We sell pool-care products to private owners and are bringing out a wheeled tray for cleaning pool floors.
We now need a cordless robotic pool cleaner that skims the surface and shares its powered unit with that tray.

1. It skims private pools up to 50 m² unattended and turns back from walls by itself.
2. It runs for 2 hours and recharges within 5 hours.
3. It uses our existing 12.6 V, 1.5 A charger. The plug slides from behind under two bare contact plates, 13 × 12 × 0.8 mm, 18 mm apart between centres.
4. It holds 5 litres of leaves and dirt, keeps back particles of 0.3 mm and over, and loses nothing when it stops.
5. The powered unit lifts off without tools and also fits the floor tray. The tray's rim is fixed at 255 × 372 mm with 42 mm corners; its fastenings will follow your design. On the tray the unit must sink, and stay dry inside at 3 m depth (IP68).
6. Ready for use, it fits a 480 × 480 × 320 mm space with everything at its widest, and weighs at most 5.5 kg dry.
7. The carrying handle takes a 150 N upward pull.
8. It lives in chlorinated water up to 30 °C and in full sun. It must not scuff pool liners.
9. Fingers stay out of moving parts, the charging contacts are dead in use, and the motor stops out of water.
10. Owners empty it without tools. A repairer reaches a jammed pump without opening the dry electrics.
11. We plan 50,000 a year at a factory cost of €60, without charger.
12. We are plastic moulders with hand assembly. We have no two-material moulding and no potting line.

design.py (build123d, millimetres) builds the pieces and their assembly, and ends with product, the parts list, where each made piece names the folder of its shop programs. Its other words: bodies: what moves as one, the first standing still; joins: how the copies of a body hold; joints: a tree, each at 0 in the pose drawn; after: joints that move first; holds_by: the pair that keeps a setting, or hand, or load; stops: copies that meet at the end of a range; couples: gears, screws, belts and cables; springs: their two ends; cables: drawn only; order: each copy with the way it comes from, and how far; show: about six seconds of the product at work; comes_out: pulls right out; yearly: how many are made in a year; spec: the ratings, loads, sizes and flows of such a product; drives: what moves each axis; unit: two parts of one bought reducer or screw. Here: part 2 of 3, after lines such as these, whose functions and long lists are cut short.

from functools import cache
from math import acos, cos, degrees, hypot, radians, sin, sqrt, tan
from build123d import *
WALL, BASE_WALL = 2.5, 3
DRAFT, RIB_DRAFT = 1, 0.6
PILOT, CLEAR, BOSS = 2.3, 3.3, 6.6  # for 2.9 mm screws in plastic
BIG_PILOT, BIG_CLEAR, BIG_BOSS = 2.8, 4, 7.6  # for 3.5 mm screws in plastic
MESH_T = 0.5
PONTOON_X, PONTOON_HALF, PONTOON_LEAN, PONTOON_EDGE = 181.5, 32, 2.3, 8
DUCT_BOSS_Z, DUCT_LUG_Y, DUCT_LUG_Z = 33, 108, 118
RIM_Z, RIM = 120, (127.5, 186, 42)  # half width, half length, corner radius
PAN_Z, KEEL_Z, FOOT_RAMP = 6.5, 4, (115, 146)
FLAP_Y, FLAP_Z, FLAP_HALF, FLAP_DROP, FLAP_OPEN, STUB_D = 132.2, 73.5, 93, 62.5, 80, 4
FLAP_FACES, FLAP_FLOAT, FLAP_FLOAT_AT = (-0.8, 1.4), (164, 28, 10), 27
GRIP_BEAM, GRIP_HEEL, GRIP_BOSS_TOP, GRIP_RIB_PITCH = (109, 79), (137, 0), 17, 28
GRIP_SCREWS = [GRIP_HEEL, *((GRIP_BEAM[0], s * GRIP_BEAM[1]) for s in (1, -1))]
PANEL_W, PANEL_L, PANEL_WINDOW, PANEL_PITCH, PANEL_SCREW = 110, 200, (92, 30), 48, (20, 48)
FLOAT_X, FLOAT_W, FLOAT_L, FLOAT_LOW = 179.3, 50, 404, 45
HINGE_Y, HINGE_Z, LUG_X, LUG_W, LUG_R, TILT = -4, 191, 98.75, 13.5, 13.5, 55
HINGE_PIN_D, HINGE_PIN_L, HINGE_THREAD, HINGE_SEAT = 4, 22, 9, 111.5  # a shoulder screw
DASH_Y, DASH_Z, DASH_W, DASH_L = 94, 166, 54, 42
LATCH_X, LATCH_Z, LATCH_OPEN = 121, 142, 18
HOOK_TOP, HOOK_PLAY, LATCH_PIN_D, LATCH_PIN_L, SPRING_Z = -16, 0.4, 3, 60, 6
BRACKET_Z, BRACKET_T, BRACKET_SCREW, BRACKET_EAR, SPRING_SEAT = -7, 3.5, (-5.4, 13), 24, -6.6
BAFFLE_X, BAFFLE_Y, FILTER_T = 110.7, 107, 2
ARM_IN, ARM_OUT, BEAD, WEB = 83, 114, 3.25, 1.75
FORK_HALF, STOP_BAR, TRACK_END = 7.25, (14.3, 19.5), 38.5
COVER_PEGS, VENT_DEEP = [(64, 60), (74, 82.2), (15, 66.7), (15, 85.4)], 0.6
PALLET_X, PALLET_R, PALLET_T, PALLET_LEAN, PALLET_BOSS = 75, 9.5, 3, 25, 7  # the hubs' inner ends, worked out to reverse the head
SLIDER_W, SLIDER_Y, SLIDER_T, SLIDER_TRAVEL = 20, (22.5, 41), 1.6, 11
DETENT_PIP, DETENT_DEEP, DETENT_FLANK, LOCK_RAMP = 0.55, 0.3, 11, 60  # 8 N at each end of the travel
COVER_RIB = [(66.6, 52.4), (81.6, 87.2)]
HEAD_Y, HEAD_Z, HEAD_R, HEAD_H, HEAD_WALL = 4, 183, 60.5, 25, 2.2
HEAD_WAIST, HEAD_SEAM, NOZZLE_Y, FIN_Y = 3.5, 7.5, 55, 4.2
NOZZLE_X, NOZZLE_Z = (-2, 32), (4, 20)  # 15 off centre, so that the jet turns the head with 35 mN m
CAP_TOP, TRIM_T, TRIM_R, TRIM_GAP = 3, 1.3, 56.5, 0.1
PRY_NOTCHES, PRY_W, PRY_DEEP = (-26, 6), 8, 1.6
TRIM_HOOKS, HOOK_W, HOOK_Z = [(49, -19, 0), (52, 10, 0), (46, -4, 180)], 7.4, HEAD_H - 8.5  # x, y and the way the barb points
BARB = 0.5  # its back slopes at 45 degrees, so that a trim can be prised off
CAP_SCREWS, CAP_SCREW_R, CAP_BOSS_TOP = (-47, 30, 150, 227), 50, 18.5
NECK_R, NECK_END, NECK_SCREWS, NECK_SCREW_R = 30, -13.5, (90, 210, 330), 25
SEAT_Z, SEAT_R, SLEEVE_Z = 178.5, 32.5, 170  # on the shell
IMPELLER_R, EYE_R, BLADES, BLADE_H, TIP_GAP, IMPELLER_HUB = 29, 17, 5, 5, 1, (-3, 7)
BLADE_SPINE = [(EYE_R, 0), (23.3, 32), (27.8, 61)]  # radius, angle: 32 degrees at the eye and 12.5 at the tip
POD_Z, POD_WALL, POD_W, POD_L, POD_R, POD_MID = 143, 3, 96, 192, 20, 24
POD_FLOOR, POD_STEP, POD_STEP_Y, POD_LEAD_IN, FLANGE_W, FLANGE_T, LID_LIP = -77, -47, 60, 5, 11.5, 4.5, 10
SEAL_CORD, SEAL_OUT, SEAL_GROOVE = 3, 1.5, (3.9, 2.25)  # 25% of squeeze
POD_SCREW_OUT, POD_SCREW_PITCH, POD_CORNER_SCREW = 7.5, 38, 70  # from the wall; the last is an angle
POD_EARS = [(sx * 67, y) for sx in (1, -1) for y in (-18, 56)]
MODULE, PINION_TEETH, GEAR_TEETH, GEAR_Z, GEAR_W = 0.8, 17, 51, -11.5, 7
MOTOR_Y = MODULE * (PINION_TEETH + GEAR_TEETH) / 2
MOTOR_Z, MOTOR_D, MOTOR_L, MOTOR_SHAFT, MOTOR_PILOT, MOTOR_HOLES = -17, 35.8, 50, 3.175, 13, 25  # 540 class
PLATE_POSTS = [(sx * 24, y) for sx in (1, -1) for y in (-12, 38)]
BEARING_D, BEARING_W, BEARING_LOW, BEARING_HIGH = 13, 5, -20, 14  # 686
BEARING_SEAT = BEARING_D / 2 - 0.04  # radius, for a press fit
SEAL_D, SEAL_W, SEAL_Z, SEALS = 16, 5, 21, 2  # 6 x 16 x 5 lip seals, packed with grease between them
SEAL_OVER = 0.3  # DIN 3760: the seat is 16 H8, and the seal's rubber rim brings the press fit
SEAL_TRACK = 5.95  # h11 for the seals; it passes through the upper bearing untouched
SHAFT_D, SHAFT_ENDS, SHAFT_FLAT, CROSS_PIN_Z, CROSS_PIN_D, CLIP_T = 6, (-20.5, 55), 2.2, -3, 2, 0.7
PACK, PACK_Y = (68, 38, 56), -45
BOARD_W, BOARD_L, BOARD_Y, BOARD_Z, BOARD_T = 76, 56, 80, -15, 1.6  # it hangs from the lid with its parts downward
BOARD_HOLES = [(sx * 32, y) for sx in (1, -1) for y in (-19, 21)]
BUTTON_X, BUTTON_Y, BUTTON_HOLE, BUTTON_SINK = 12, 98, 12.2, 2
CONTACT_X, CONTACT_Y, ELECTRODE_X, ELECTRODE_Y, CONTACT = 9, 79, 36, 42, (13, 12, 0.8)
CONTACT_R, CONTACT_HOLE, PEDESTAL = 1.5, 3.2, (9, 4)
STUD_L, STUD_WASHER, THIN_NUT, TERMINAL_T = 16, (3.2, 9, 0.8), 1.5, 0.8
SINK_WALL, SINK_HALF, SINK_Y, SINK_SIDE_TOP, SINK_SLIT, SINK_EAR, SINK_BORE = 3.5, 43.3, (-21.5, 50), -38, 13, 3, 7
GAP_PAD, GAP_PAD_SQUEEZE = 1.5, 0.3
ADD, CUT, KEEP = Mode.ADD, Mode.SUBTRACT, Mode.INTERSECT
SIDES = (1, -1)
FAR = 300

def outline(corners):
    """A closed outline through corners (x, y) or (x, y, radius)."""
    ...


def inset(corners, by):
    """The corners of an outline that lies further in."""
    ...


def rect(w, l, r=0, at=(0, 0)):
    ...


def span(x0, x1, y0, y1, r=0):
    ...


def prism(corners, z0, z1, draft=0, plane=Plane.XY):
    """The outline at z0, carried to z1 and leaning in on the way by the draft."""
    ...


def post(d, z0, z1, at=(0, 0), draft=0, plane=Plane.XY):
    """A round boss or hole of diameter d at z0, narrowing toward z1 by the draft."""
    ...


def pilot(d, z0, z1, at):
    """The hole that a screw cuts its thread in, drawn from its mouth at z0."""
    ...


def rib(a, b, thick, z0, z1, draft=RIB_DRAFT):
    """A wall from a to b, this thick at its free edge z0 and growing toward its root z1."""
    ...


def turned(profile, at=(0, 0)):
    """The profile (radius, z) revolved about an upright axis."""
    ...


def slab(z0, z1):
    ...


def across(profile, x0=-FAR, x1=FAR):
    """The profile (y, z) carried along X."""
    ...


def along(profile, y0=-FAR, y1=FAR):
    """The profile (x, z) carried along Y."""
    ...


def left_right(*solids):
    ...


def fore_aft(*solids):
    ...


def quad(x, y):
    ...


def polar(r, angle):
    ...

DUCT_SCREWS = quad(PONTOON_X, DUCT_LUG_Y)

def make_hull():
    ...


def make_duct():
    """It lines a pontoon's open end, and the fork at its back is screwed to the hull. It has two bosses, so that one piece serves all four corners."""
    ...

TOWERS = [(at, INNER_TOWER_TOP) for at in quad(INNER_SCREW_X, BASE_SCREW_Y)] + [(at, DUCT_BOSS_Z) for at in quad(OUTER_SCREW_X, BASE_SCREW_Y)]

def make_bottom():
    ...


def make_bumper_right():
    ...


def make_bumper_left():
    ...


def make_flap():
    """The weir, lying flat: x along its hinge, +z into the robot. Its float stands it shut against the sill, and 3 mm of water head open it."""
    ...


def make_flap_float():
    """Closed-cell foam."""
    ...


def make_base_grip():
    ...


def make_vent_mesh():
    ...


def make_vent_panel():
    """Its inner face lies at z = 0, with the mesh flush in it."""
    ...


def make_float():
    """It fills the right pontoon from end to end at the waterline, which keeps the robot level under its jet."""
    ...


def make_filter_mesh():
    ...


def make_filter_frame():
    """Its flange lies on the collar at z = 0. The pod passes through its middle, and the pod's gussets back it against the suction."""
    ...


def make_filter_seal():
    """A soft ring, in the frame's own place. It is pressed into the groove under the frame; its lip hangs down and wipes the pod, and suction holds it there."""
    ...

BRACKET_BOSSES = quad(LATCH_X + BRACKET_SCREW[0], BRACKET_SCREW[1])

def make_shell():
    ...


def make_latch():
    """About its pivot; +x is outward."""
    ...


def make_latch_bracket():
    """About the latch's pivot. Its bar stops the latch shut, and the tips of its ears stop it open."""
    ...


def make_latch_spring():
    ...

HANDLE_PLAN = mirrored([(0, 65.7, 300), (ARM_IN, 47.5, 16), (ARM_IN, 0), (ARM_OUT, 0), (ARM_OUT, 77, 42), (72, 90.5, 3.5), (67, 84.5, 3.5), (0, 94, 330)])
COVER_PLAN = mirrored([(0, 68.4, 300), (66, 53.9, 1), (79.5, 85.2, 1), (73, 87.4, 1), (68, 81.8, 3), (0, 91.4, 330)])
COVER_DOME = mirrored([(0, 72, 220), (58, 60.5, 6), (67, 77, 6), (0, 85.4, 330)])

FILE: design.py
PEG_PLACES = [(s * x, y) for s in SIDES for x, y in COVER_PEGS]


def hub(profile):
    """The profile (x, radius) revolved about the hinge."""
    return Solid.revolve(Face(outline(profile)), 360, Axis.X)


def hinge_bore():
    step = HINGE_SEAT - HINGE_PIN_L
    return [post(PILOT + 0.1, step, step - HINGE_THREAD - 1.5, draft=RIB_DRAFT, plane=Plane.YZ), post(HINGE_PIN_D + 0.15, step, ARM_OUT, plane=Plane.YZ),
            post(7.5, ARM_OUT + 4, HINGE_SEAT, draft=DRAFT, plane=Plane.YZ)]


def grip_vents(z0, z1):
    """Grooves in web and covers that let the air out of the grip at both ends."""
    return left_right(prism(span(61, 74.5, 70.5, 73.5), z0, z1))


DETENT_Y = (STOP_BAR[1] + SLIDER_TRAVEL + TRACK_END) / 2


def detent(y, high):
    """The plan of a shallow V that stands this far beyond the track's right wall."""
    flank = (high + 0.3) / tan(radians(DETENT_FLANK))
    return [(FORK_HALF - 0.3, y - flank), (FORK_HALF + high, y), (FORK_HALF - 0.3, y + flank)]


def pallet(side):
    """With the head's fin the two pallets make a verge escapement. Drag lays the handle over and holds one of them in the fin's way;
    at a wall the fin pushes it aside, and half a turn later meets the other."""
    blade = across(span(0, PALLET_R + PALLET_T / 2, -PALLET_T / 2, PALLET_T / 2, 1.4), side * PALLET_X, side * (ARM_IN + 1))
    return [blade.rotate(Axis.X, side * PALLET_LEAN), post(PALLET_BOSS, side * (PALLET_X - 0.5), side * (ARM_IN + 1), plane=Plane.YZ)]


@cache
def make_handle():
    inner, outer = LUG_X - FORK_HALF, LUG_X + FORK_HALF
    with BuildPart() as handle:
        add(prism(HANDLE_PLAN, -BEAD, BEAD))
        fillet([e for i in (0, -1) for e in handle.edges().group_by(Axis.Z)[i] if e.center().Y > 1], 1.1)
        rails = left_right(prism(span(inner - 3, outer + 3, -1, SLIDER_Y[1] + 0.5), -BEAD - 1, BEAD + 1))
        for s in SIDES:
            add(prism(inset(HANDLE_PLAN, 2.6), s * WEB, s * (BEAD + 1)).cut(*rails), mode=CUT)
        add(left_right(prism(span(inner, outer, -1, STOP_BAR[0]), -BEAD, BEAD), prism(span(inner, outer, STOP_BAR[1], TRACK_END), -BEAD, BEAD)), mode=CUT)
        notches = left_right(*(prism(detent(y, DETENT_DEEP), -BEAD, BEAD) for y in (DETENT_Y, DETENT_Y - SLIDER_TRAVEL)))
        add(left_right(*(Pos(LUG_X, 0) * notch for notch in notches)), mode=CUT)
        add(left_right(hub([(ARM_IN - 0.6, 0), (ARM_IN - 0.2, 9.5, 1), (ARM_IN + 3, 9.5, 1), (ARM_IN + 3.3, 5.5), (inner - 0.2, 5.5), (inner + 0.1, 0)])))
        add(left_right(hub([(outer - 0.1, 0), (outer + 0.2, 6), (ARM_OUT + 2.4, 6, 0.8), (ARM_OUT + 2.7, 0)])))
        add([solid for s in SIDES for solid in pallet(s)])
        add([post(2, -WEB - 0.7, WEB + 0.7, at) for at in PEG_PLACES])
        add([vent for s in SIDES for vent in grip_vents(s * WEB, s * (WEB - VENT_DEEP))], mode=CUT)
        add(left_right(rib(*COVER_RIB, 1.2, 0.3 - BEAD, BEAD - 0.3, 0)))
        add(left_right(*hinge_bore()), mode=CUT)
    return handle.part


def cover_room():
    return prism(inset(COVER_DOME, 0.8), 0, 3.4, 40)


@cache
def make_grip_cover():
    """Two of them are welded to the handle's web. They flood, so that the handle weighs next to nothing under water."""
    with BuildPart() as cover:
        add(prism(inset(COVER_PLAN, 0.3), 0, 1.6))
        add(prism(COVER_DOME, 1.6, 5, 40))
        fillet(cover.edges().group_by(Axis.Z)[-1], 3)
        add(cover_room(), mode=CUT)
        add(grip_vents(0, VENT_DEEP), mode=CUT)
        add([post(2.2, 0, 5, at) for at in PEG_PLACES], mode=CUT)
    return cover.part


@cache
def make_slider():
    """In the handle's plane, about the middle of an arm. Its legs snap through the track, and a pip on each clicks into a notch at both ends."""
    face, grip, x = BEAD + 0.1, (STOP_BAR[1] + SLIDER_TRAVEL, TRACK_END), FORK_HALF - 0.15
    leg = [(x - 1.2, face + 1), (x, face + 1), (x, -face), (FORK_HALF + 0.8, -face), (x - 0.05, -face - 1.6), (x - 0.75, -face - 1.6)]
    pip = along([(x - 0.1, face), (FORK_HALF + DETENT_PIP, 0.4 - face), (FORK_HALF + DETENT_PIP, -face), (x - 0.1, -face)]) & prism(detent(DETENT_Y, DETENT_PIP), -face, face)
    with BuildPart() as slider:
        with BuildSketch(Plane.XY.offset(face)):
            with Locations((0, sum(SLIDER_Y) / 2)):
                RectangleRounded(SLIDER_W, SLIDER_Y[1] - SLIDER_Y[0], 1)
        extrude(amount=SLIDER_T)
        add([prism(rect(9, 1, at=(0, SLIDER_Y[0] + 3.2 + 3 * k)), face + 1, face + 2.1) for k in (0, 1, 3, 4)])
        add(prism(rect(5, 2, at=(0, sum(SLIDER_Y) / 2)), face + 1, face + 3.4))
        add(left_right(along(leg) & prism(span(0, 20, *grip), face + 1, -6, RIB_DRAFT), pip))
        add(left_right(prism(span(x, FORK_HALF + 1.3, SLIDER_Y[0] + 3, SLIDER_Y[1] - 1.6), face, face + 2)), mode=CUT)
    return slider.part


# ---- Head
def drum(t, z0, z1, draft):
    """The head's plan, a circle with a flat for the nozzle, t inside its skin."""
    by = t + abs(z0 - HEAD_WAIST) * tan(radians(DRAFT))
    return post(2 * (HEAD_R - by), z0, z1, draft=draft) & prism(span(-FAR, FAR, -FAR, NOZZLE_Y - by), z0, z1, draft)


def nozzle(z0, z1):
    return prism(span(*NOZZLE_X, NOZZLE_Y - 10, FAR), z0, z1, DRAFT)


def lower_fin():
    """It passes under the handle's pallets."""
    return prism([(53, -21), (76.5, -21, 2), (78.5, -14, 1), (71, -13.4, 2), (57, 6)], HEAD_WAIST - 0.3, 0.6)


EYE_Z = HEAD_WALL - 0.6


@cache
def make_head_body():
    with BuildPart() as body:
        add([drum(0, HEAD_WAIST, 0, 22), drum(0, HEAD_WAIST, HEAD_SEAM, DRAFT)])
        fillet(body.edges().group_by(Axis.Z)[0], 2)
        add(drum(HEAD_WALL + 0.2, HEAD_SEAM - 1, HEAD_SEAM + 2.5, DRAFT))
        add(lower_fin())
        add(drum(HEAD_WALL + 1.6, HEAD_SEAM + 3, HEAD_WALL, DRAFT), mode=CUT)
        add(nozzle(HEAD_SEAM + 4, NOZZLE_Z[0]), mode=CUT)
        add(turned([(0, 1), (NECK_R, 1), (NECK_R - 0.2, NECK_END), (0, NECK_END)]))
        add(turned([(SEAT_R + 2, 1), (SEAT_R + 4, 1), (SEAT_R + 4, SEAT_Z + 2 - HEAD_Z), (SEAT_R + 2, SEAT_Z + 2 - HEAD_Z)]))  # it bears on the glide ring
        add(post(5, 1, -2.8, (0, 7 - HEAD_R), 5))
        add(turned([(0, -0.5), (EYE_R + 2, -0.5), (EYE_R, EYE_Z), (EYE_R, HEAD_WALL + 1), (0, HEAD_WALL + 1)]), mode=CUT)  # the pump's inlet funnel
        bore = post(2 * (NECK_R - 2.2), NECK_END - 1, 0, draft=RIB_DRAFT)
        add(bore.cut(*(prism(rect(12, BOSS - 0.6, 2.9, (NECK_SCREW_R + 3, 0)), NECK_END - 2, 1, -RIB_DRAFT).rotate(Axis.Z, a) for a in NECK_SCREWS)), mode=CUT)
        add([post(BOSS - 0.6, CAP_BOSS_TOP, 1, polar(CAP_SCREW_R, a), -DRAFT) for a in CAP_SCREWS])
        add(rib((NOZZLE_X[1] + 1.2, NOZZLE_Y - 8.4), polar(IMPELLER_R + 3, 50), 1.6, HEAD_H - CAP_TOP - 0.4, 1))  # the cutwater
        guards = [NOZZLE_X[0] + (NOZZLE_X[1] - NOZZLE_X[0]) * k / 4 for k in (1, 2, 3)]
        add([rib((x, NOZZLE_Y - 11.5), (x, NOZZLE_Y - 1.5), 1.3, NOZZLE_Z[1] - 0.4, 2) for x in guards])  # they keep fingers out
        add([pilot(PILOT, CAP_BOSS_TOP, CAP_BOSS_TOP - 14, polar(CAP_SCREW_R, a)) for a in CAP_SCREWS], mode=CUT)
        add([pilot(PILOT, NECK_END, 0, polar(NECK_SCREW_R, a)) for a in NECK_SCREWS], mode=CUT)
    return body.part


def crescent(by, z0, z1):
    """The outline of the right trim."""
    inner = [(21, -58), (23, -40, 3), (45, -23, 30), (43.5, 12, 40), (28, 32, 22), (25.5, 58), (80, 58), (80, -58)]
    return prism(inset(inner, by), z0, z1) & post(2 * (TRIM_R - by), z0, z1) & prism(span(0, FAR, -FAR, NOZZLE_Y - 3.6 - by), z0, z1)


def at_hooks(solid):
    return [Pos(x, y) * solid.rotate(Axis.Z, way) for x, y, way in TRIM_HOOKS]


def pry_notches(deep, z0):
    """At the right trim's outer edge, for a screwdriver's blade."""
    return [prism(span(TRIM_R - deep, TRIM_R + 0.3, -PRY_W / 2, PRY_W / 2), z0, HEAD_H + 1).rotate(Axis.Z, a) for a in PRY_NOTCHES]


def upper_fin():
    """The tooth that the handle's pallets catch."""
    return prism([(58.6, -7), (PALLET_X - 3, FIN_Y), (80, FIN_Y, 0.8), (80, FIN_Y + 3, 0.8), (57.5, 13)], 13.6, 16.6)


@cache
def make_head_cap():
    under = HEAD_H - CAP_TOP
    with BuildPart() as cap:
        add(drum(0, HEAD_SEAM, HEAD_H, DRAFT))
        fillet(cap.edges().group_by(Axis.Z)[-1], 2.8)
        add(upper_fin())
        add(drum(HEAD_WALL, HEAD_SEAM, under, DRAFT), mode=CUT)
        add([post(BOSS + 2.4, CAP_BOSS_TOP, under + 1, polar(CAP_SCREW_R, a), -DRAFT) for a in CAP_SCREWS])
        add(left_right(*at_hooks(rib((0.95, -HOOK_W / 2), (0.95, HOOK_W / 2), 1.7, HOOK_Z, under + 0.5))))
        add(nozzle(HEAD_SEAM, NOZZLE_Z[1]), mode=CUT)
        add(left_right(crescent(0, HEAD_H - TRIM_T, HEAD_H + 1), *pry_notches(PRY_DEEP + 1, HEAD_H - TRIM_T - 0.6)), mode=CUT)
        add(left_right(*at_hooks(prism(rect(2.2, HOOK_W + 1, at=(-1.1, 0)), under - 0.01, HEAD_H))), mode=CUT)
        add([post(6, CAP_BOSS_TOP + 2, HEAD_H, polar(CAP_SCREW_R, a), -DRAFT) for a in CAP_SCREWS], mode=CUT)
        add([post(CLEAR, CAP_BOSS_TOP, HEAD_H, polar(CAP_SCREW_R, a)) for a in CAP_SCREWS], mode=CUT)
        with Locations((0, 0, HEAD_H)):
            with PolarLocations(51, 5, 252, 36, endpoint=True):
                Hole(1.25, CAP_TOP + 0.5)  # air vents
    return cap.part


def trim():
    top = HEAD_H - TRIM_T
    hook = along([(-1.3, top + 0.5), (-0.05, top + 0.5), (-0.05, HOOK_Z + 0.15), (0.1 + BARB, HOOK_Z - BARB), (-0.2, HOOK_Z - 2.4), (-1.15, HOOK_Z - 2.4)])
    with BuildPart() as part:
        add(crescent(TRIM_GAP, top, HEAD_H + 0.2))
        add(pry_notches(PRY_DEEP, top), mode=CUT)
        add(at_hooks(hook & prism(rect(FAR, HOOK_W), HEAD_H, 0, DRAFT)))
    return part.part


@cache
def make_trim_right():
    return trim()


@cache
def make_trim_left():
    with BuildPart() as part:
        add(trim().mirror(Plane.YZ))
    return part.part


@cache
def make_glide_ring():
    """Its flange lies on the shell at z = 0."""
    deep = SLEEVE_Z + 0.3 - SEAT_Z
    with BuildPart() as ring:
        with BuildSketch(Plane.XZ):
            Polygon((NECK_R + 0.3, 2), (NECK_R + 0.15, deep), (SEAT_R - 0.3, deep), (SEAT_R - 0.2, 0), (SEAT_R + 7.5, 0), (SEAT_R + 7.5, 2), align=None)
        revolve()
    return ring.part


@cache
def make_retainer():
    """It keeps the head on the shell, and its spokes guard the pump's inlet."""
    with BuildPart() as plate:
        with BuildSketch():
            Circle(SEAT_R + 6)
            Circle(NECK_R - 2.4, mode=CUT)
            Circle(14)
            with PolarLocations(21, 6, 30):
                Rectangle(16, 2.2)
            with Locations(*(polar(NECK_SCREW_R, a) for a in NECK_SCREWS)):
                Circle(3.8)
                Circle(CLEAR / 2, mode=CUT)
            Circle(12, mode=CUT)
        extrude(amount=-WALL)
    return plate.part


PLATE_Z = HEAD_WALL + TIP_GAP + BLADE_H  # the underside of the impeller's back plate


@cache
def make_impeller():
    """In the head's frame. It turns clockwise, seen from above."""
    low, top = IMPELLER_HUB
    with BuildPart() as impeller:
        with BuildSketch(Plane.XZ):
            Polygon((0, low), (5.2, low), (5.4, top - 3), (8.8, top - 1.6), (10.8, PLATE_Z), (IMPELLER_R, PLATE_Z), (IMPELLER_R, PLATE_Z + 2), (9.3, PLATE_Z + 2), (7.2, top), (0, top), align=None)
        revolve()
        spine = [polar(*p) for p in BLADE_SPINE]
        sections = [Face(Pos(0, 0, z) * Wire([Edge.make_three_point_arc(*spine)]).offset_2d(half)) for z, half in ((PLATE_Z + 0.5, 0.9), (PLATE_Z - BLADE_H, 0.8))]
        blade = loft(sections, ruled=True, mode=Mode.PRIVATE)
        with PolarLocations(0, BLADES):
            add(blade)
        add(post(SEAL_TRACK + 0.05, low, top) & prism(span(-9, SHAFT_FLAT + 0.03, -9, 9), low, top), mode=CUT)
    return impeller.part


# ---- Pod and pump drive; but for the dash behind the head
POD_PLAN = rect(POD_W, POD_L, POD_R, (0, POD_MID))
DASH = (0, DASH_Y - HEAD_Y)
DASH_TOP = DASH_Z - POD_Z
BUTTONS = [(s * BUTTON_X, BUTTON_Y) for s in SIDES]
CONTACTS = [(s * CONTACT_X, CONTACT_Y) for s in SIDES]
ELECTRODES = [(s * ELECTRODE_X, ELECTRODE_Y) for s in SIDES]
BOARD_POSTS = [(x, BOARD_Y + y) for x, y in BOARD_HOLES]
PACK_TOP = POD_FLOOR + POD_WALL + PACK[2]
STUD_SEAT = (6.8, 1.15)  # for a 3 x 1.5 O-ring
STUD_WALL = POD_WALL + PEDESTAL[1]
STUD_FEET = [(at, DASH_TOP) for at in CONTACTS] + [(at, POD_WALL) for at in ELECTRODES]
BUTTON_TOP, BUTTON_SEAT = DASH_TOP - BUTTON_SINK, (14.6, 0.78)  # for a 12 x 1 O-ring
FENCE_Y = 45


def round_pod():
    """A frame on the pod's wall at each screw of its joint, with x outward."""
    x, y = polar(POD_R, POD_CORNER_SCREW)
    side = [(POD_W / 2, k * POD_SCREW_PITCH, 0) for k in range(-2, 3)] + [(POD_W / 2 - POD_R + x, s * (POD_L / 2 - POD_R + y), s * POD_CORNER_SCREW) for s in SIDES]
    return [Pos(0, POD_MID) * Rot(0, 0, turn) * Pos(u, v) * Rot(0, 0, way) for turn in (0, 180) for u, v, way in [*side, (0, POD_L / 2, 90)]]


POD_SCREWS = [tuple((place * Pos(POD_SCREW_OUT, 0)).position)[:2] for place in round_pod()]


def cup_body(t):
    """The cup as one solid, a wall of t inside its skin. The chamfers round both floors lead it into the filter."""
    def bevelled(floor, beyond=0):
        knee = floor + POD_LEAD_IN + t * tan(radians(22.5))
        plan = inset(POD_PLAN, t - knee * tan(radians(DRAFT)) - beyond)
        return plan, knee + beyond, prism(plan, knee + beyond, floor + t, 45)

    _, knee, floor = bevelled(POD_FLOOR)
    plan, rear_knee, rear_floor = bevelled(POD_STEP, 1)
    step = inset([(POD_STEP_Y - 2, POD_FLOOR - 5), (FAR, POD_FLOOR - 5), (FAR, rear_knee), (POD_STEP_Y + 2, rear_knee)], -t)
    with BuildPart() as body:
        add([prism(inset(POD_PLAN, t), 0, knee, DRAFT), floor])
        add((across(step) & slab(-FAR, rear_knee)) - rear_floor, mode=CUT)
    return body.solid()


def gussets():
    """They brace the flange on both sides of each screw, and their feet back the filter's ring."""
    foot = RIM_Z + FILTER_T + 0.3 - POD_Z
    side = along([(-2.2, foot), (6, foot), (FLANGE_W - 1.5, -FLANGE_T), (FLANGE_W - 1.5, 1 - FLANGE_T), (-2.2, 1 - FLANGE_T)])
    pair = fore_aft(side & rib((-3, 5.5), (FLANGE_W, 5.5), 1.7, foot, 0))
    return [place * gusset for place in round_pod() for gusset in pair]


def pack_guide(gap, reach, tip, root):
    """A rib along +x that stands this far from the pack's middle, with a lead-in at its tip."""
    way = 1 if tip > root else -1
    return along([(gap - 0.4, root), (gap, tip - way * 4), (gap + 2, tip), (FAR, tip), (FAR, root)]) & rib((gap - 1, 0), (reach, 0), 1.4, tip, root)


@cache
def make_pod_cup():
    """A plain cover: all that is wired hangs from the lid."""
    floor, (groove_w, groove_deep) = POD_FLOOR + POD_WALL, SEAL_GROOVE
    with BuildPart() as cup:
        add([cup_body(0), prism(inset(POD_PLAN, -FLANGE_W), 0, -FLANGE_T, DRAFT)])
        add(gussets())
        add(cup_body(POD_WALL), mode=CUT)
        add(prism(inset(POD_PLAN, -SEAL_OUT - groove_w / 2), 0, -groove_deep) - prism(inset(POD_PLAN, -SEAL_OUT + groove_w / 2), 0, -groove_deep), mode=CUT)
        with BuildPart(mode=Mode.PRIVATE) as cradle:
            x, y = PACK[0] / 2 + 0.6, PACK[1] / 2 + 0.6
            add(left_right(*(Pos(0, PACK_Y + v) * pack_guide(x, POD_W, floor + 30, floor - 1) for v in (-6, 10))))
            add(left_right(Pos(18, PACK_Y) * Rot(0, 0, -90) * pack_guide(y, POD_W, floor + 30, floor - 1)))
            add(rib((-POD_W, PACK_Y + y + 0.9), (POD_W, PACK_Y + y + 0.9), 1.6, floor + 16, floor - 1))
            add(cup_body(POD_WALL / 2), mode=KEEP)
        add(cradle.part)
        add([post(CLEAR, 0, -FLANGE_T, at) for at in POD_SCREWS], mode=CUT)
    return cup.part


def button_dish(t):
    return prism(inset(rect(2 * BUTTON_X + 17, 17, 8.4, (0, BUTTON_Y)), -0.7 * t), BUTTON_TOP - t, DASH_TOP + 1, -30)


def turret(t):
    return prism(inset(rect(DASH_W, DASH_L, 7, DASH), t), DASH_TOP - t, 0, -DRAFT) - button_dish(t)


def pedestals():
    """Each carries a contact plate, which overhangs it on both sides; the wall at its front keeps the plate from turning.
    The charger's plug slides on from the rear, so it goes on one way only: its lips pass under the plates, its contacts click over the screw heads, and it stops on the walls."""
    d, high = PEDESTAL
    front = -CONTACT[1] / 2 - 0.2
    stand = [post(d, high, -1, draft=-DRAFT), rib((-4, front - 0.8), (4, front - 0.8), 1.6, high + 2.5, -1)]
    barrier = rib((0, CONTACT_Y + front - 1.6), (0, CONTACT_Y - front), 1.6, DASH_TOP + high + 3.5, DASH_TOP - 1)  # it keeps a coin from bridging the contacts
    return [*(Pos(*at, z) * solid for at, z in STUD_FEET for solid in stand), barrier]

@cache
def make_pod_lid():
    seal_top, seat = SEAL_Z + SEALS * SEAL_W + 1, BEARING_HIGH + BEARING_W
    with BuildPart() as lid:
        with BuildSketch():
            add(Face(outline(inset(POD_PLAN, -FLANGE_W))))
            with Locations(*((x * 0.9, y) for x, y in POD_EARS)):
                SlotOverall(30, 20)
        extrude(amount=POD_WALL)
        add([turret(0), post(SEAL_D + 4.6, seal_top, 1, draft=-RIB_DRAFT)])
        add(pedestals())
        add(prism(inset(POD_PLAN, POD_WALL + 0.3), 0, -LID_LIP, 2) - prism(inset(POD_PLAN, POD_WALL + 2.5), 0, -LID_LIP, -RIB_DRAFT))  # it stiffens the joint and keeps the leads off the seal
        add([post(BOSS, 11.5, 1, at, -DRAFT) for at in POD_SCREWS])
        add([post(BOSS, MOTOR_Z + WALL, 1, at, -DRAFT) for at in PLATE_POSTS])
        add([post(BOSS, BOARD_Z, 1, at, -DRAFT) for at in BOARD_POSTS])
        add([rib((-28, PACK_Y + v), (28, PACK_Y + v), 1.8, PACK_TOP + 5.8, 1) for v in (-9, 0, 9)])
        x, y, tip = PACK[0] / 2 + 0.6, PACK[1] / 2 + 0.6, PACK_TOP - 16  # these guides hold the pack while the cup goes on
        add(left_right(*(Pos(0, PACK_Y + v) * pack_guide(x, POD_W / 2 - POD_WALL - 2, tip, 1) for v in (-4, 6))))
        add(left_right(*(Pos(10, PACK_Y) * Rot(0, 0, 90 * s) * pack_guide(y, y + 3.2, tip, 1) for s in SIDES)))
        add(rib((-28, FENCE_Y), (28, FENCE_Y), 1.6, MOTOR_Z + WALL + 2, 1))  # it keeps the leads out of the gears
        add(turret(POD_WALL), mode=CUT)
        bore = [(0, -1), (BEARING_D / 2 + 0.9, -1), (BEARING_D / 2 + 0.5, BEARING_HIGH - 0.8), (BEARING_SEAT, BEARING_HIGH), (BEARING_SEAT, seat), (5.4, seat), (5.2, SEAL_Z)]
        add(turned(bore + [(SEAL_D / 2, SEAL_Z), (SEAL_D / 2, seal_top - 2), (SEAL_D / 2 + 0.4, seal_top), (0, seal_top)]), mode=CUT)
        add([pilot(PILOT, 0, 9.8, at) for at in POD_SCREWS], mode=CUT)
        add([pilot(PILOT, MOTOR_Z + WALL, -1, at) for at in PLATE_POSTS], mode=CUT)
        add([pilot(PILOT, BOARD_Z, -1, at) for at in BOARD_POSTS], mode=CUT)
        add([post(BIG_CLEAR, 0, POD_WALL, at) for at in POD_EARS], mode=CUT)
        add([post(BUTTON_HOLE, BUTTON_TOP, BUTTON_TOP - POD_WALL, at) for at in BUTTONS], mode=CUT)
        add([post(BUTTON_SEAT[0], BUTTON_TOP, BUTTON_TOP - BUTTON_SEAT[1], at) for at in BUTTONS], mode=CUT)
        for at, z in STUD_FEET:
            top = z + PEDESTAL[1]
            add([post(CONTACT_HOLE, top, top - STUD_WALL, at, -RIB_DRAFT), post(STUD_SEAT[0], top, top - STUD_SEAT[1], at)], mode=CUT)
    return lid.part


MOTOR_SCREWS = [(s * MOTOR_HOLES / 2, MOTOR_Y) for s in SIDES]


@cache
def make_gear_plate():
    top = MOTOR_Z + WALL
    with BuildPart() as plate:
        add(prism(span(-30, 30, -18, 46, 6), MOTOR_Z, top))
        add(post(BEARING_D + 4.4, MOTOR_Z, BEARING_LOW - 2, draft=DRAFT))
        add([post(BOSS + 3, top, top + 1.5, at) for at in PLATE_POSTS])  # sockets that locate it on the lid's posts
        add([post(BOSS + 0.15, top, top + 1.5, at, -8) for at in PLATE_POSTS], mode=CUT)
        add(turned([(0, top), (BEARING_D / 2 + 0.4, top), (BEARING_SEAT, top - 0.5), (BEARING_SEAT, BEARING_LOW), (5.3, BEARING_LOW), (5.3, BEARING_LOW - 2), (0, BEARING_LOW - 2)]), mode=CUT)
        add(post(MOTOR_PILOT + 0.1, MOTOR_Z, top, (0, MOTOR_Y)), mode=CUT)
        add([post(CLEAR, MOTOR_Z, top, at) for at in PLATE_POSTS + MOTOR_SCREWS], mode=CUT)
    return plate.part


SINK_FOOT = POD_FLOOR + POD_WALL + GAP_PAD - GAP_PAD_SQUEEZE
SINK_PLAN = span(-SINK_HALF, SINK_HALF, *SINK_Y, 5)


def sink_wells(t=0):
    """The screws' wells, open from below."""
    return [post(SINK_BORE + t, MOTOR_Z - SINK_EAR + t, SINK_FOOT, at, -0.8) for at in PLATE_POSTS]


def sink_bore(t=0):
    """The motor is bedded in it with thermal paste, and its leads leave by the slit."""
    slit = prism(span(-(SINK_SLIT + t) / 2, (SINK_SLIT + t) / 2, MOTOR_Y, SINK_Y[1] + 3), SINK_FOOT, MOTOR_Z, -0.8)
    return [post(MOTOR_D + t, SINK_FOOT, MOTOR_Z, (0, MOTOR_Y), -0.8), slit]


@cache
def make_heat_sink():
    top, sleeve, side = SINK_FOOT + SINK_WALL, BEARING_LOW - 2.5, SINK_HALF - SINK_WALL / 2 - 0.3
    with BuildPart() as sink:
        add([prism(SINK_PLAN, top, top - 1.5, DRAFT), prism(inset(SINK_PLAN, 0.1), top - 1.5, SINK_FOOT, 45)])
        add(post(MOTOR_D + 2 * SINK_WALL, sleeve, top, (0, MOTOR_Y), -RIB_DRAFT))
        add([rib((0, MOTOR_Y), at, SINK_BORE + 2, sleeve, top, 0.8) for at in PLATE_POSTS if at[1] > 0])
        add([post(SINK_BORE + 2 * SINK_WALL - 1, MOTOR_Z, top, at, -0.8) for at in PLATE_POSTS])
        add(left_right(rib((side, SINK_Y[0] + 6), (side, SINK_Y[1] - 6), SINK_WALL - 0.4, SINK_SIDE_TOP, top, 0.8)))
        add(rib(PLATE_POSTS[0], PLATE_POSTS[2], SINK_WALL - 0.5, MOTOR_Z - 8, top, 0.8))
        add([*sink_bore(), *sink_wells()], mode=CUT)
        add([post(CLEAR, MOTOR_Z, MOTOR_Z - SINK_EAR, at) for at in PLATE_POSTS], mode=CUT)
    return sink.part


@cache
def make_gap_pad():
    with BuildPart() as pad:
        with BuildSketch():
            add(Face(outline(inset(SINK_PLAN, SINK_WALL))))
            with Locations((0, MOTOR_Y)):
                Circle(MOTOR_D / 2 - 2, mode=CUT)
        extrude(amount=GAP_PAD)
    return pad.part


BACKLASH = 0.11  # off each gear


def toothed(teeth):
    """An involute spur gear's face, 20 degrees, with a tooth on +x."""
    pitch = MODULE * teeth / 2
    base, tip, root = pitch * cos(radians(20)), pitch + MODULE, pitch - 1.25 * MODULE
    involute = lambda r: degrees(sqrt(max(r * r / base**2 - 1, 0)) - acos(min(base / r, 1)))
    half = lambda r: 90 / teeth - degrees(BACKLASH / 2 / pitch) + involute(pitch) - involute(r)
    radii, edges = [root + (tip - root) * k / 5 for k in range(6)], []
    for k in range(teeth):
        a, step = 360 * k / teeth, 360 / teeth
        up, down = [polar(r, a - half(r)) for r in radii], [polar(r, a + half(r)) for r in radii[::-1]]
        edges += [Edge.make_spline([Vector(p) for p in flank]) for flank in (up, down)]
        edges += [Edge.make_three_point_arc(up[-1], polar(tip, a), down[0]), Edge.make_three_point_arc(down[-1], polar(root, a + step / 2), polar(root, a + step - half(root)))]
    return Face(Wire(edges))


@cache
def make_gear():
    low, top = BEARING_LOW + BEARING_W, CROSS_PIN_Z + 2
    with BuildPart() as gear:
        extrude(Pos(0, 0, GEAR_Z) * toothed(GEAR_TEETH), GEAR_W, dir=(0, 0, 1))
        add([post(34, GEAR_Z, GEAR_Z + 2.4), post(34, GEAR_Z + GEAR_W, GEAR_Z + GEAR_W - 2.4)], mode=CUT)
        add(turned([(0, low), (4.1, low), (4.1, low + 1), (5.6, low + 1), (5.8, GEAR_Z + GEAR_W / 2), (5.6, top), (0, top)]))
        add(post(SHAFT_D + 0.05, low, top), mode=CUT)
        add(prism(rect(14, CROSS_PIN_D + 0.05), CROSS_PIN_Z - 1, top), mode=CUT)  # the cross pin's slot
    return gear.part


PINION_W, PINION_BORE = GEAR_W + 1, MOTOR_SHAFT - 0.025


@cache
def make_pinion():
    with BuildPart() as pinion:
        extrude(toothed(PINION_TEETH), PINION_W, dir=(0, 0, 1))
        add(post(PINION_BORE, 0, PINION_W), mode=CUT)
    return pinion.part


SHAFT_STEP, FLAT_Z = HEAD_Z - POD_Z + IMPELLER_HUB[1], HEAD_Z - POD_Z + IMPELLER_HUB[0]
CLIP_TOP = BEARING_HIGH - 0.3  # the gap takes up the mouldings' scatter
TRACK_Z = BEARING_HIGH + BEARING_W + 1
CLIP_GROOVE, THREAD_D, RELIEF = (5, CLIP_T + 0.05), 4, (3, 1.2)  # DIN 6799 5; M4


@cache
def make_shaft():
    (low, top), r, m = SHAFT_ENDS, SHAFT_D / 2, THREAD_D / 2
    groove, track = CLIP_TOP - CLIP_GROOVE[1], SEAL_TRACK / 2
    with BuildPart() as shaft:
        with BuildSketch(Plane.XZ):
            Polygon((0, low), (r - 0.4, low), (r, low + 0.4), (r, groove), (CLIP_GROOVE[0] / 2, groove), (CLIP_GROOVE[0] / 2, CLIP_TOP), (r, CLIP_TOP), (r, TRACK_Z), (track, TRACK_Z),
                    (track, SHAFT_STEP - 0.4), (r - 0.4, SHAFT_STEP), (RELIEF[0] / 2, SHAFT_STEP), (RELIEF[0] / 2, SHAFT_STEP + RELIEF[1]), (m, SHAFT_STEP + RELIEF[1]), (m, top - 0.5), (m - 0.5, top), (0, top), align=None)
        revolve()
        add(prism(span(SHAFT_FLAT, 9, -9, 9), FLAT_Z, top), mode=CUT)
        add(post(CROSS_PIN_D, -9, 9, (0, CROSS_PIN_Z), plane=Plane.YZ), mode=CUT)
    return shaft.part


@cache
def make_contact_plate():
    with BuildPart() as plate:
        with BuildSketch():
            RectangleRounded(*CONTACT[:2], CONTACT_R)
            Circle(CONTACT_HOLE / 2, mode=CUT)
        extrude(amount=CONTACT[2])
    return plate.part


PAD = (60, 28, 8)


@cache
def make_battery_pad():
    with BuildPart() as pad:
        with BuildSketch():
            RectangleRounded(*PAD[:2], 3)
        extrude(amount=PAD[2])
    return pad.part


@cache
def make_board():
    with BuildPart() as board:
        with BuildSketch():
            RectangleRounded(BOARD_W, BOARD_L, 5)
            with Locations(*BOARD_HOLES):
                Circle(1.6, mode=CUT)
            with Locations(*((x + (k - (poles - 1) / 2) * pitch, y) for _, poles, pitch, _, _, (x, y) in PLUGS.values() for k in range(poles) if pitch > 3)):
                Circle(0.85, mode=CUT)  # for the pins of the power headers
        extrude(amount=BOARD_T)
    return board.part


# ---- Bought parts, mostly
def revolved(profile, *cuts):
    with BuildPart() as part:
        with BuildSketch(Plane.XZ):
            Polygon(*profile, align=None)
        revolve()
        if cuts:
            add(list(cuts), mode=CUT)
    return part.part


@cache
def make_screw(d, length, point=True):
    """A pan head screw with a cross recess, pointed for plastics or blunt for a nut."""
    head, high = (1.9 * d, 0.83 * d) if point else (5.6, 2.4)
    tip = [(0.1 * d, -length), (d / 2, 0.8 * d - length)] if point else [(d / 2 - 0.35, -length), (d / 2, 0.36 - length)]
    cross = [prism(rect(*size), high, high / 2) for size in ((d, 0.22 * d), (0.22 * d, d))]
    return revolved([(0, -length), *tip, (d / 2, 0), (head / 2, 0), (head / 2, 0.55 * high), (0.32 * head, high), (0, high)], *cross)


@cache
def make_hinge_screw():
    r, end = HINGE_PIN_D / 2, -HINGE_PIN_L - HINGE_THREAD
    cross = [prism(rect(*size), 2.4, 1.2) for size in ((3.4, 0.7), (0.7, 3.4))]
    return revolved([(0, end), (0.9, end), (1.45, end + 1), (1.45, -HINGE_PIN_L), (r, -HINGE_PIN_L), (r, 0), (3.4, 0), (3.4, 1.4), (2.2, 2.4), (0, 2.4)], *cross)


@cache
def make_pin(d, length):
    c = d / 10
    return revolved([(0, 0), (d / 2 - c, 0), (d / 2, c), (d / 2, length - c), (d / 2 - c, length), (0, length)])


@cache
def make_nut(d, flats, high, collar=0):
    with BuildPart() as nut:
        with BuildSketch():
            RegularPolygon(flats / 2, 6, major_radius=False)
        extrude(amount=high)
        if collar:
            add(post(flats - 0.5, high, high + collar))
        add(post(d, 0, high + collar), mode=CUT)
    return nut.part


@cache
def make_ring(bore, outer, high):
    return revolved([(bore / 2, 0), (outer / 2, 0), (outer / 2, high), (bore / 2, high)])


@cache
def make_bearing_outer():
    r, w = BEARING_D / 2, BEARING_W
    return revolved([(4.15, 0.3), (5.7, 0.3), (5.7, 0), (r, 0), (r, w), (5.7, w), (5.7, w - 0.3), (4.15, w - 0.3)])


@cache
def make_clip():
    return revolved([(2.5, 0), (5.5, 0), (5.5, CLIP_T), (2.5, CLIP_T)], prism([(0, -2.05), (6, -2.05), (6, 2.05), (0, 2.05)], 0, CLIP_T))


@cache
def make_lip_seal():
    r, lip = (SEAL_D + SEAL_OVER) / 2, SHAFT_D / 2
    return revolved([(lip + 0.6, 0), (r, 0), (r, SEAL_W), (r - 1.4, SEAL_W), (r - 1.4, 1.2), (lip + 1.8, 1.2), (lip + 1.6, 4.4), (lip + 0.4, 4.4), (lip - 0.15, 3.6), (lip + 0.6, 2.2)])


@cache
def make_o_ring(bore, cord):
    with BuildPart() as ring:
        Torus((bore + cord) / 2, cord / 2)
    return ring.part


@cache
def make_pod_seal():
    path = outline(inset(POD_PLAN, -SEAL_OUT))
    with BuildPart() as ring:
        with BuildSketch(Plane(path @ 0, z_dir=path % 0)):
            Circle(SEAL_CORD / 2)
        sweep(path=path)
    return ring.part


MOTOR_TAB = 13


@cache
def make_motor():
    """From the middle of its front face."""
    r = MOTOR_D / 2
    with BuildPart() as motor:
        add(turned([(0, 4), (MOTOR_PILOT / 2, 4), (MOTOR_PILOT / 2, 0), (r, 0, 1.5), (r, -MOTOR_L, 1), (6.5, -MOTOR_L), (6.5, -MOTOR_L - 4), (0, -MOTOR_L - 4)]))
        add([prism(rect(1, 4, at=(s * MOTOR_TAB, 0)), -MOTOR_L, -MOTOR_L - 5) for s in SIDES])
        add([post(3, 0, -5, (x, 0)) for x, _ in MOTOR_SCREWS], mode=CUT)
        add([post(24.2, -6, 6 - MOTOR_L), post(MOTOR_SHAFT + 0.08, 4, -MOTOR_L - 3)], mode=CUT)
    return motor.part


@cache
def make_rotor():
    r = MOTOR_SHAFT / 2
    return revolved([(0, 14), (r, 14), (r, -6.2), (11.6, -6.2), (11.6, 6.2 - MOTOR_L), (r, 6.2 - MOTOR_L), (r, -MOTOR_L - 2), (0, -MOTOR_L - 2)])


@cache
def make_pack():
    with BuildPart() as pack:
        with BuildSketch(Plane.YZ):
            with Locations((0, PACK[2] / 2)):
                RectangleRounded(*PACK[1:], 9)
        extrude(amount=PACK[0] / 2, both=True)
    return pack.part


BUTTON_DEEP = 18


@cache
def make_button():
    """From its panel face."""
    return revolved([(0, 3.8), (2.6, 3.4), (4.4, 2.4), (4.6, 1.4), (7.3, 1.4), (8, 0.7), (8, 0), (6, 0), (6, -11), (5, -11), (5, -BUTTON_DEEP), (0, -BUTTON_DEEP)])


LUG_REACH, LUG_DEEP = 6.8, 7


@cache
def make_terminal():
    """A right-angled ring terminal; its barrel points to -z."""
    with BuildPart() as terminal:
        with BuildSketch():
            Circle(3)
            with Locations((LUG_REACH / 2, 0)):
                Rectangle(LUG_REACH, 2.2)
            Circle(1.6, mode=CUT)
        extrude(amount=-TERMINAL_T)
        add(post(2.8, 0, -LUG_DEEP, (LUG_REACH, 0)))
    return terminal.part


# Each plug in its header: reference, poles, pitch, depth, height, and its middle on the board
PLUGS = {"Battery plug": ("J1", 3, 3.96, 8.5, 16, (-17, -21)), "Motor plug": ("J2", 2, 3.96, 8.5, 16, (2, -21)), "Electrode plug": ("J3", 2, 2.5, 5.8, 10, (19, -22)),
         "Timer plug": ("J4", 4, 2.5, 5.8, 10, (-16, 22)), "Charge plug": ("J5", 2, 2.5, 5.8, 10, (0, 22)), "Power plug": ("J6", 2, 2.5, 5.8, 10, (14, 22))}


@cache
def make_plug(name):
    _, poles, pitch, deep, high, _ = PLUGS[name]
    with BuildPart() as plug:
        Box(poles * pitch + (0 if pitch > 3 else 2.4), deep, high - 3, align=(Align.CENTER, Align.CENTER, Align.MIN))
        Box(poles * pitch - 0.4, deep - 1.6, high, align=(Align.CENTER, Align.CENTER, Align.MIN))
    return plug.part


# ---- Places
POD, HEAD = Pos(0, HEAD_Y, POD_Z), Pos(0, HEAD_Y, HEAD_Z)
HANDLE = Pos(0, HINGE_Y, HINGE_Z) * Rot(90 - TILT, 0, 0)
HALF_TURNS = [Rot(0, 0, 0), Rot(0, 0, 180)]
LATCHES = [turn * Pos(LATCH_X, 0, LATCH_Z) for turn in HALF_TURNS]
FLAPS = [turn * Pos(0, FLAP_Y, FLAP_Z) * Rot(90, 0, 0) for turn in HALF_TURNS]
STUDS = [POD * Pos(*at, z + PEDESTAL[1]) for at, z in STUD_FEET]
TERMINAL_WAYS = (0, 180, 90, 90)
TERMINAL_Z = -STUD_WALL - STUD_WASHER[2] - THIN_NUT  # it is clamped between two nuts, so no plastic lies in the contact
ON_BOARD = Pos(0, BOARD_Y, BOARD_Z) * Rot(0, 180, 0)
BOARD_TOP = POD * ON_BOARD * Pos(0, 0, BOARD_T)
UPWARD = Rot(180, 0, 0)

if __name__ == "__main__":
    short, long, big = make_screw(2.9, 9.5), make_screw(2.9, 13), make_screw(3.5, 16)
    assembly = Compound(children=[
        Pos() * make_hull(),  # Hull-1
        Pos() * make_bottom(),  # Bottom-1
        *[turn * Pos(s * PONTOON_X, 0) * make_duct() for turn in HALF_TURNS for s in SIDES],  # Duct
        *[Pos(*at, DUCT_LUG_Z - BASE_WALL) * UPWARD * big for at in DUCT_SCREWS],  # Duct screw
        *[turn * Pos(FLOAT_X, 0, KEEL_Z + BASE_WALL) * make_float() for turn in HALF_TURNS],  # Float
        *[turn * make_bumper_right() for turn in HALF_TURNS],  # Bumper right
        *[turn * make_bumper_left() for turn in HALF_TURNS],  # Bumper left
        *[place * make_flap() for place in FLAPS],  # Flap
        *[place * Pos(0, -FLAP_FLOAT_AT, FLAP_FACES[1]) * make_flap_float() for place in FLAPS],  # Flap float
        *[turn * make_base_grip() for turn in HALF_TURNS],  # Base grip
        Pos(0, 0, PAN_Z) * make_vent_panel(),  # Vent panel-1
        Pos(0, 0, PAN_Z - MESH_T) * make_vent_mesh(),  # Vent mesh-1
        *[Pos(*at, top - BASE_WALL) * UPWARD * big for at, top in TOWERS],  # Base screw
        *[turn * Pos(*at, GRIP_BOSS_TOP + BASE_WALL) * long for turn in HALF_TURNS for at in GRIP_SCREWS],  # Grip screw
        *[Pos(*at, PAN_Z - WALL) * UPWARD * short for at in quad(*PANEL_SCREW)],  # Panel screw
        Pos(0, 0, RIM_Z) * make_filter_frame(),  # Filter frame-1
        Pos(0, 0, RIM_Z) * make_filter_seal(),  # Filter seal-1
        Pos(0, 0, RIM_Z + FILTER_T - MESH_T) * make_filter_mesh(),  # Filter mesh-1
        Pos() * make_shell(),  # Shell-1
        *[place * make_latch() for place in LATCHES],  # Latch
        *[place * make_latch_bracket() for place in LATCHES],  # Latch bracket
        *[place * Pos(0, LATCH_PIN_L / 2) * Rot(90, 0, 0) * make_pin(LATCH_PIN_D, LATCH_PIN_L) for place in LATCHES],  # Latch pin
        *[place * Pos(SPRING_SEAT, 0, SPRING_Z) * Rot(0, 90, 0) * make_latch_spring() for place in LATCHES],  # Latch spring
        *[Pos(*at, LATCH_Z + BRACKET_Z) * UPWARD * long for at in BRACKET_BOSSES],  # Bracket screw
        HANDLE * make_handle(),  # Handle-1
        *[HANDLE * Rot(0, turn, 0) * Pos(0, 0, WEB) * make_grip_cover() for turn in (0, 180)],  # Grip cover
        *[HANDLE * Pos(s * LUG_X, 0) * make_slider() for s in SIDES],  # Slider
        *[HANDLE * Pos(s * HINGE_SEAT, 0) * Rot(0, s * 90, 0) * make_hinge_screw() for s in SIDES],  # Hinge screw
        Pos(0, HEAD_Y, SEAT_Z) * make_glide_ring(),  # Glide ring-1
        HEAD * make_head_body(),  # Head body-1
        HEAD * make_head_cap(),  # Head cap-1
        HEAD * make_trim_right(),  # Trim right-1
        HEAD * make_trim_left(),  # Trim left-1
        HEAD * Pos(0, 0, NECK_END) * make_retainer(),  # Retainer-1
        *[HEAD * Pos(*polar(CAP_SCREW_R, a), CAP_BOSS_TOP + 2) * long for a in CAP_SCREWS],  # Cap screw
        *[HEAD * Pos(*polar(NECK_SCREW_R, a), NECK_END - WALL) * UPWARD * long for a in NECK_SCREWS],  # Retainer screw
        HEAD * make_impeller(),  # Impeller-1
        HEAD * Pos(0, 0, IMPELLER_HUB[1]) * make_ring(4.3, 9, 0.8),  # Impeller washer-1
        HEAD * Pos(0, 0, IMPELLER_HUB[1] + 0.8) * make_nut(THREAD_D, 7, 3.2, 1.8),  # Impeller nut-1
        POD * make_pod_lid(),  # Pod lid-1
        POD * make_pod_cup(),  # Pod cup-1
        POD * Pos(0, 0, -SEAL_GROOVE[1] / 2) * make_pod_seal(),  # Pod seal-1
        *[POD * Pos(*at, -FLANGE_T) * UPWARD * long for at in POD_SCREWS],  # Pod screw
        *[POD * Pos(*at) * UPWARD * big for at in POD_EARS],  # Mount screw
        POD * make_shaft(),  # Shaft-1
        POD * Pos(0, 0, CLIP_TOP - CLIP_T) * make_clip(),  # Shaft clip-1
        POD * Pos(-6, 0, CROSS_PIN_Z) * Rot(0, 90, 0) * make_pin(CROSS_PIN_D, 12),  # Cross pin-1
        POD * make_gear(),  # Gear-1
        *[POD * Pos(0, 0, z) * make_bearing_outer() for z in (BEARING_LOW, BEARING_HIGH)],  # Bearing outer
        *[POD * Pos(0, 0, z) * make_ring(SHAFT_D, 8.2, BEARING_W) for z in (BEARING_LOW, BEARING_HIGH)],  # Bearing inner
        *[POD * Pos(0, 0, SEAL_Z + k * SEAL_W) * make_lip_seal() for k in range(SEALS)],  # Lip seal
        POD * make_gear_plate(),  # Gear plate-1
        POD * make_heat_sink(),  # Heat sink-1
        POD * Pos(0, 0, SINK_FOOT - GAP_PAD) * make_gap_pad(),  # Gap pad-1
        *[POD * Pos(*at, MOTOR_Z - SINK_EAR) * UPWARD * make_screw(2.9, 16) for at in PLATE_POSTS],  # Plate screw
        POD * Pos(0, MOTOR_Y, MOTOR_Z) * make_motor(),  # Motor-1
        POD * Pos(0, MOTOR_Y, MOTOR_Z) * make_rotor(),  # Motor rotor-1
        POD * Pos(0, MOTOR_Y, GEAR_Z - 0.5) * Rot(0, 0, -90 + 90 / PINION_TEETH) * make_pinion(),  # Pinion-1
        *[POD * Pos(*at, MOTOR_Z + WALL) * make_screw(3, 6, False) for at in MOTOR_SCREWS],  # Motor screw
        POD * Pos(0, PACK_Y, POD_FLOOR + POD_WALL) * make_pack(),  # Battery-1
        POD * Pos(0, PACK_Y, PACK_TOP) * make_battery_pad(),  # Battery pad-1
        POD * ON_BOARD * make_board(),  # Board-1
        *[BOARD_TOP * Pos(*at) * short for at in BOARD_HOLES],  # Board screw
        BOARD_TOP * Pos(*PLUGS["Battery plug"][-1]) * make_plug("Battery plug"),  # Battery plug-1
        BOARD_TOP * Pos(*PLUGS["Motor plug"][-1]) * make_plug("Motor plug"),  # Motor plug-1
        BOARD_TOP * Pos(*PLUGS["Electrode plug"][-1]) * make_plug("Electrode plug"),  # Electrode plug-1
        BOARD_TOP * Pos(*PLUGS["Timer plug"][-1]) * make_plug("Timer plug"),  # Timer plug-1
        BOARD_TOP * Pos(*PLUGS["Charge plug"][-1]) * make_plug("Charge plug"),  # Charge plug-1
        BOARD_TOP * Pos(*PLUGS["Power plug"][-1]) * make_plug("Power plug"),  # Power plug-1
        POD * Pos(*BUTTONS[1], BUTTON_TOP) * make_button(),  # Power button-1
        POD * Pos(*BUTTONS[0], BUTTON_TOP) * make_button(),  # Timer button-1
        *[POD * Pos(*at, BUTTON_TOP - BUTTON_SEAT[1] / 2) * make_o_ring(12, 1) for at in BUTTONS],  # Button seal
        *[POD * Pos(*at, BUTTON_TOP - POD_WALL - 2.5) * make_nut(12, 14, 2.5) for at in BUTTONS],  # Button nut
        *[place * make_contact_plate() for place in STUDS],  # Contact plate
        *[place * Pos(0, 0, CONTACT[2]) * make_screw(3, STUD_L, False) for place in STUDS],  # Contact screw
        *[place * Pos(0, 0, -STUD_SEAT[1] / 2) * make_o_ring(3, 1.5) for place in STUDS],  # Contact seal
        *[place * Pos(0, 0, -STUD_WALL) * UPWARD * make_ring(*STUD_WASHER) for place in STUDS],  # Stud washer
        *[place * Pos(0, 0, TERMINAL_Z) * make_nut(3, 5.5, THIN_NUT) for place in STUDS],  # Stud nut
        *[place * Pos(0, 0, TERMINAL_Z) * Rot(0, 0, way) * make_terminal() for place, way in zip(STUDS, TERMINAL_WAYS)],  # Ring terminal
        *[place * Pos(0, 0, TERMINAL_Z - TERMINAL_T) * UPWARD * make_nut(3, 5.5, 2.4, 1.6) for place in STUDS],  # Contact nut
    ])


# ---- The product
def copies(name, last, first=1):
    return [f"{name}-{k}" for k in range(first, last + 1)]


def made(name, material, finish, **more):
    return {name: {"folder": name.lower().replace(" ", "_"), "material": material, "finish": finish, **more}}


def put(names, way=None, travel=0, **more):
    step = {"put": [names] if isinstance(names, str) else names, **more}
    return {**step, "from": list(way), "travel": travel} if way else step


def contacts(numbers, way):
    """Each screw is welded into its plate before the two go into the pod."""
    return [step for k in numbers for step in ({"group": f"contact {k}", "steps": [put(f"Contact plate-{k}"), put(f"Contact screw-{k}", way, 20)]}, put(f"@contact {k}", way, 20))]


def in_pod(x, y, z):
    return [x, y + HEAD_Y, z + POD_Z]


def pole(name, k):
    """Where the lead of a plug's pole leaves it, in the pod's frame."""
    _, poles, pitch, _, high, (x, y) = PLUGS[name]
    return -x - (k - (poles - 1) / 2) * pitch, BOARD_Y + y, BOARD_Z - BOARD_T - high


def lead(d, colour, *stations):
    return {"d": d, "finish": f"{colour} rubber", "through": [["unit", in_pod(*at), list(way)] for at, way in stations]}


def hairpin(name, k, side, d):
    """A lead's half turn into its plug from below; side is 1 if it comes down behind the board, and -1 before it."""
    (x, y, z), r = pole(name, k), 3 * d + 1
    return [((x, y + side * 2 * r, z - 1), DOWN), ((x, y + side * r, z - 1 - r), (0, -side, 0)), ((x, y, z - 1), UP), ((x, y, z), UP)]


def dash_leads():
    """From the buttons and the charging contacts, round the board's rear edge."""
    stud, button = DASH_TOP + PEDESTAL[1] + TERMINAL_Z - LUG_DEEP, BUTTON_TOP - BUTTON_DEEP
    def behind(name, k, d):
        turn = hairpin(name, k, 1, d)
        return [((*turn[0][0][:2], BOARD_Z - 1), DOWN), *turn]

    timer = [lead(1.2, colour, ((BUTTON_X + 3 - 2 * k, BUTTON_Y, button), DOWN), *behind("Timer plug", k, 1.2)) for k, colour in enumerate(("grey", "red", "green", "black"))]
    power = [lead(1.2, "orange", ((2 - BUTTON_X - 4 * k, BUTTON_Y, button), DOWN), *behind("Power plug", k, 1.2)) for k in (0, 1)]
    charge = [lead(1.4, colour, ((s * (CONTACT_X + LUG_REACH), CONTACT_Y, stud), DOWN), ((s * 9, CONTACT_Y + 8, -3), (-s, 1, -0.4)), ((s * 1.5, BUTTON_Y + 3, -6), REAR), *behind("Charge plug", k, 1.4))
              for s, k, colour in ((1, 0, "black"), (-1, 1, "red"))]
    return [*timer, *power, *charge]


def electrode_leads():
    y, stud = ELECTRODE_Y + LUG_REACH, POD_WALL + PEDESTAL[1] + TERMINAL_Z - LUG_DEEP
    right = lead(1.2, "yellow", ((ELECTRODE_X, y, stud), DOWN), ((ELECTRODE_X - 7, y, stud - 6), LEFT), ((-7, y, stud - 6), LEFT), *hairpin("Electrode plug", 0, -1, 1.2))
    return [right, lead(1.2, "yellow", ((-ELECTRODE_X, y, stud), DOWN), *hairpin("Electrode plug", 1, -1, 1.2))]


def battery_leads():
    """One above another, between the heat sink's screw wells and the cup's wall."""
    leads = []
    for k, (d, colour) in enumerate(((2, "red"), (1.2, "white"), (2, "black"))):
        (x, y, z), low = pole("Battery plug", k), -30 - 2.5 * k
        leads.append(lead(d, colour, ((32, PACK_Y + PACK[1] / 2, low), REAR), ((35.5, -12, low), REAR), ((35.5, 36, low - 2), (0, 1, -0.3)),
                          ((x + 6, y - 5, z - 8), (-1, 0.8, 0)), ((x, y, z), UP)))
    return leads


def motor_leads():
    """Out through the heat sink's slit, and up behind it."""
    z = MOTOR_Z - MOTOR_L - 2.5
    return [lead(2, colour, ((s * MOTOR_TAB, MOTOR_Y + 2, z), REAR), ((s * 8, MOTOR_Y + 12, z), (-s, 0.9, 0)), ((s * 2.5, MOTOR_Y + 23.5, z + 8), (0, 0.2, 1)), (pole("Motor plug", k), UP))
            for s, k, colour in ((1, 0, "red"), (-1, 1, "black"))]


UP, DOWN, REAR, FRONT = (0, 0, 1), (0, 0, -1), (0, 1, 0), (0, -1, 0)
RIGHT, LEFT = (1, 0, 0), (-1, 0, 0)
ARM = (0, sin(radians(TILT)), cos(radians(TILT)))
ARM_FACE, ARM_BACK = (0, -ARM[2], ARM[1]), (0, ARM[2], -ARM[1])
DARK, LIGHT, TEAL, SLATE, BLACK = "#5b5e61 plastic", "#b4b5ba plastic", "#0fa9b5 plastic", "#62737f plastic", "#26282a plastic"
MOTOR = "brushed DC motor RS-540, 12 V 28 W, 9000 rpm, with PTC overload protector"
PANEL_THREAD = {"d": 12, "pitch": 0.75}
FIN_REST, FIN_RELEASE, FIN_STOPS = -4, 100, (-172.3, 180.7)  # the head on the right pallet, the handle as that lets go, and the head on either face of the left one

product = {
    "name": "Cordless jet-driven pool robot with skimmer base",
    "yearly": 50000,
    "pieces": {
        **made("Hull", "PP", DARK), **made("Bottom", "PP", DARK), **made("Duct", "PP", "#4d5053 plastic"), **made("Flap", "PP", DARK),
        **made("Float", "foam", "black foam"), **made("Flap float", "foam", "black foam"), **made("Bumper right", "TPE", SLATE), **made("Bumper left", "TPE", SLATE),
        **made("Base grip", "ASA", TEAL), **made("Vent panel", "PP", DARK), **made("Filter frame", "PP", BLACK), **made("Filter seal", "TPE", "black rubber", flexible=True),
        **made("Vent mesh", "fabric", "#b5b4a4 fabric"), **made("Filter mesh", "fabric", "#dcdcd4 fabric"),  # polyester, 250 micrometre openings
        **made("Shell", "ASA", LIGHT), **made("Latch", "ASA", TEAL), **made("Latch bracket", "PBT-GF30", BLACK),
        **made("Latch spring", "stainless steel 304", "stainless steel"),
        **made("Handle", "ASA", LIGHT), **made("Grip cover", "ASA", DARK), **made("Slider", "acetal (POM)", TEAL, flexible=True),
        **made("Head body", "ASA", DARK), **made("Head cap", "ASA", DARK), **made("Trim right", "ASA", LIGHT), **made("Trim left", "ASA", LIGHT),
        **made("Glide ring", "acetal (POM)", BLACK), **made("Retainer", "acetal (POM)", BLACK), **made("Impeller", "PP-GF30", BLACK),
        **made("Pod lid", "PC-ABS", LIGHT), **made("Pod cup", "PC-ABS", LIGHT), **made("Gear plate", "PBT-GF30", BLACK),
        **made("Gear", "acetal (POM)", "white plastic"), **made("Pinion", "brass C360", "brass"),
        **made("Heat sink", "zinc", "zinc"), **made("Gap pad", "silicone", "grey rubber"),  # a filled, heat-conducting grade
        **made("Shaft", "stainless steel 316", "stainless steel", threads=[{"male": True, "d": THREAD_D, "pitch": 0.7, "from": [0, 0, SHAFT_ENDS[1]], "to": [0, 0, SHAFT_STEP + RELIEF[1]]}]),
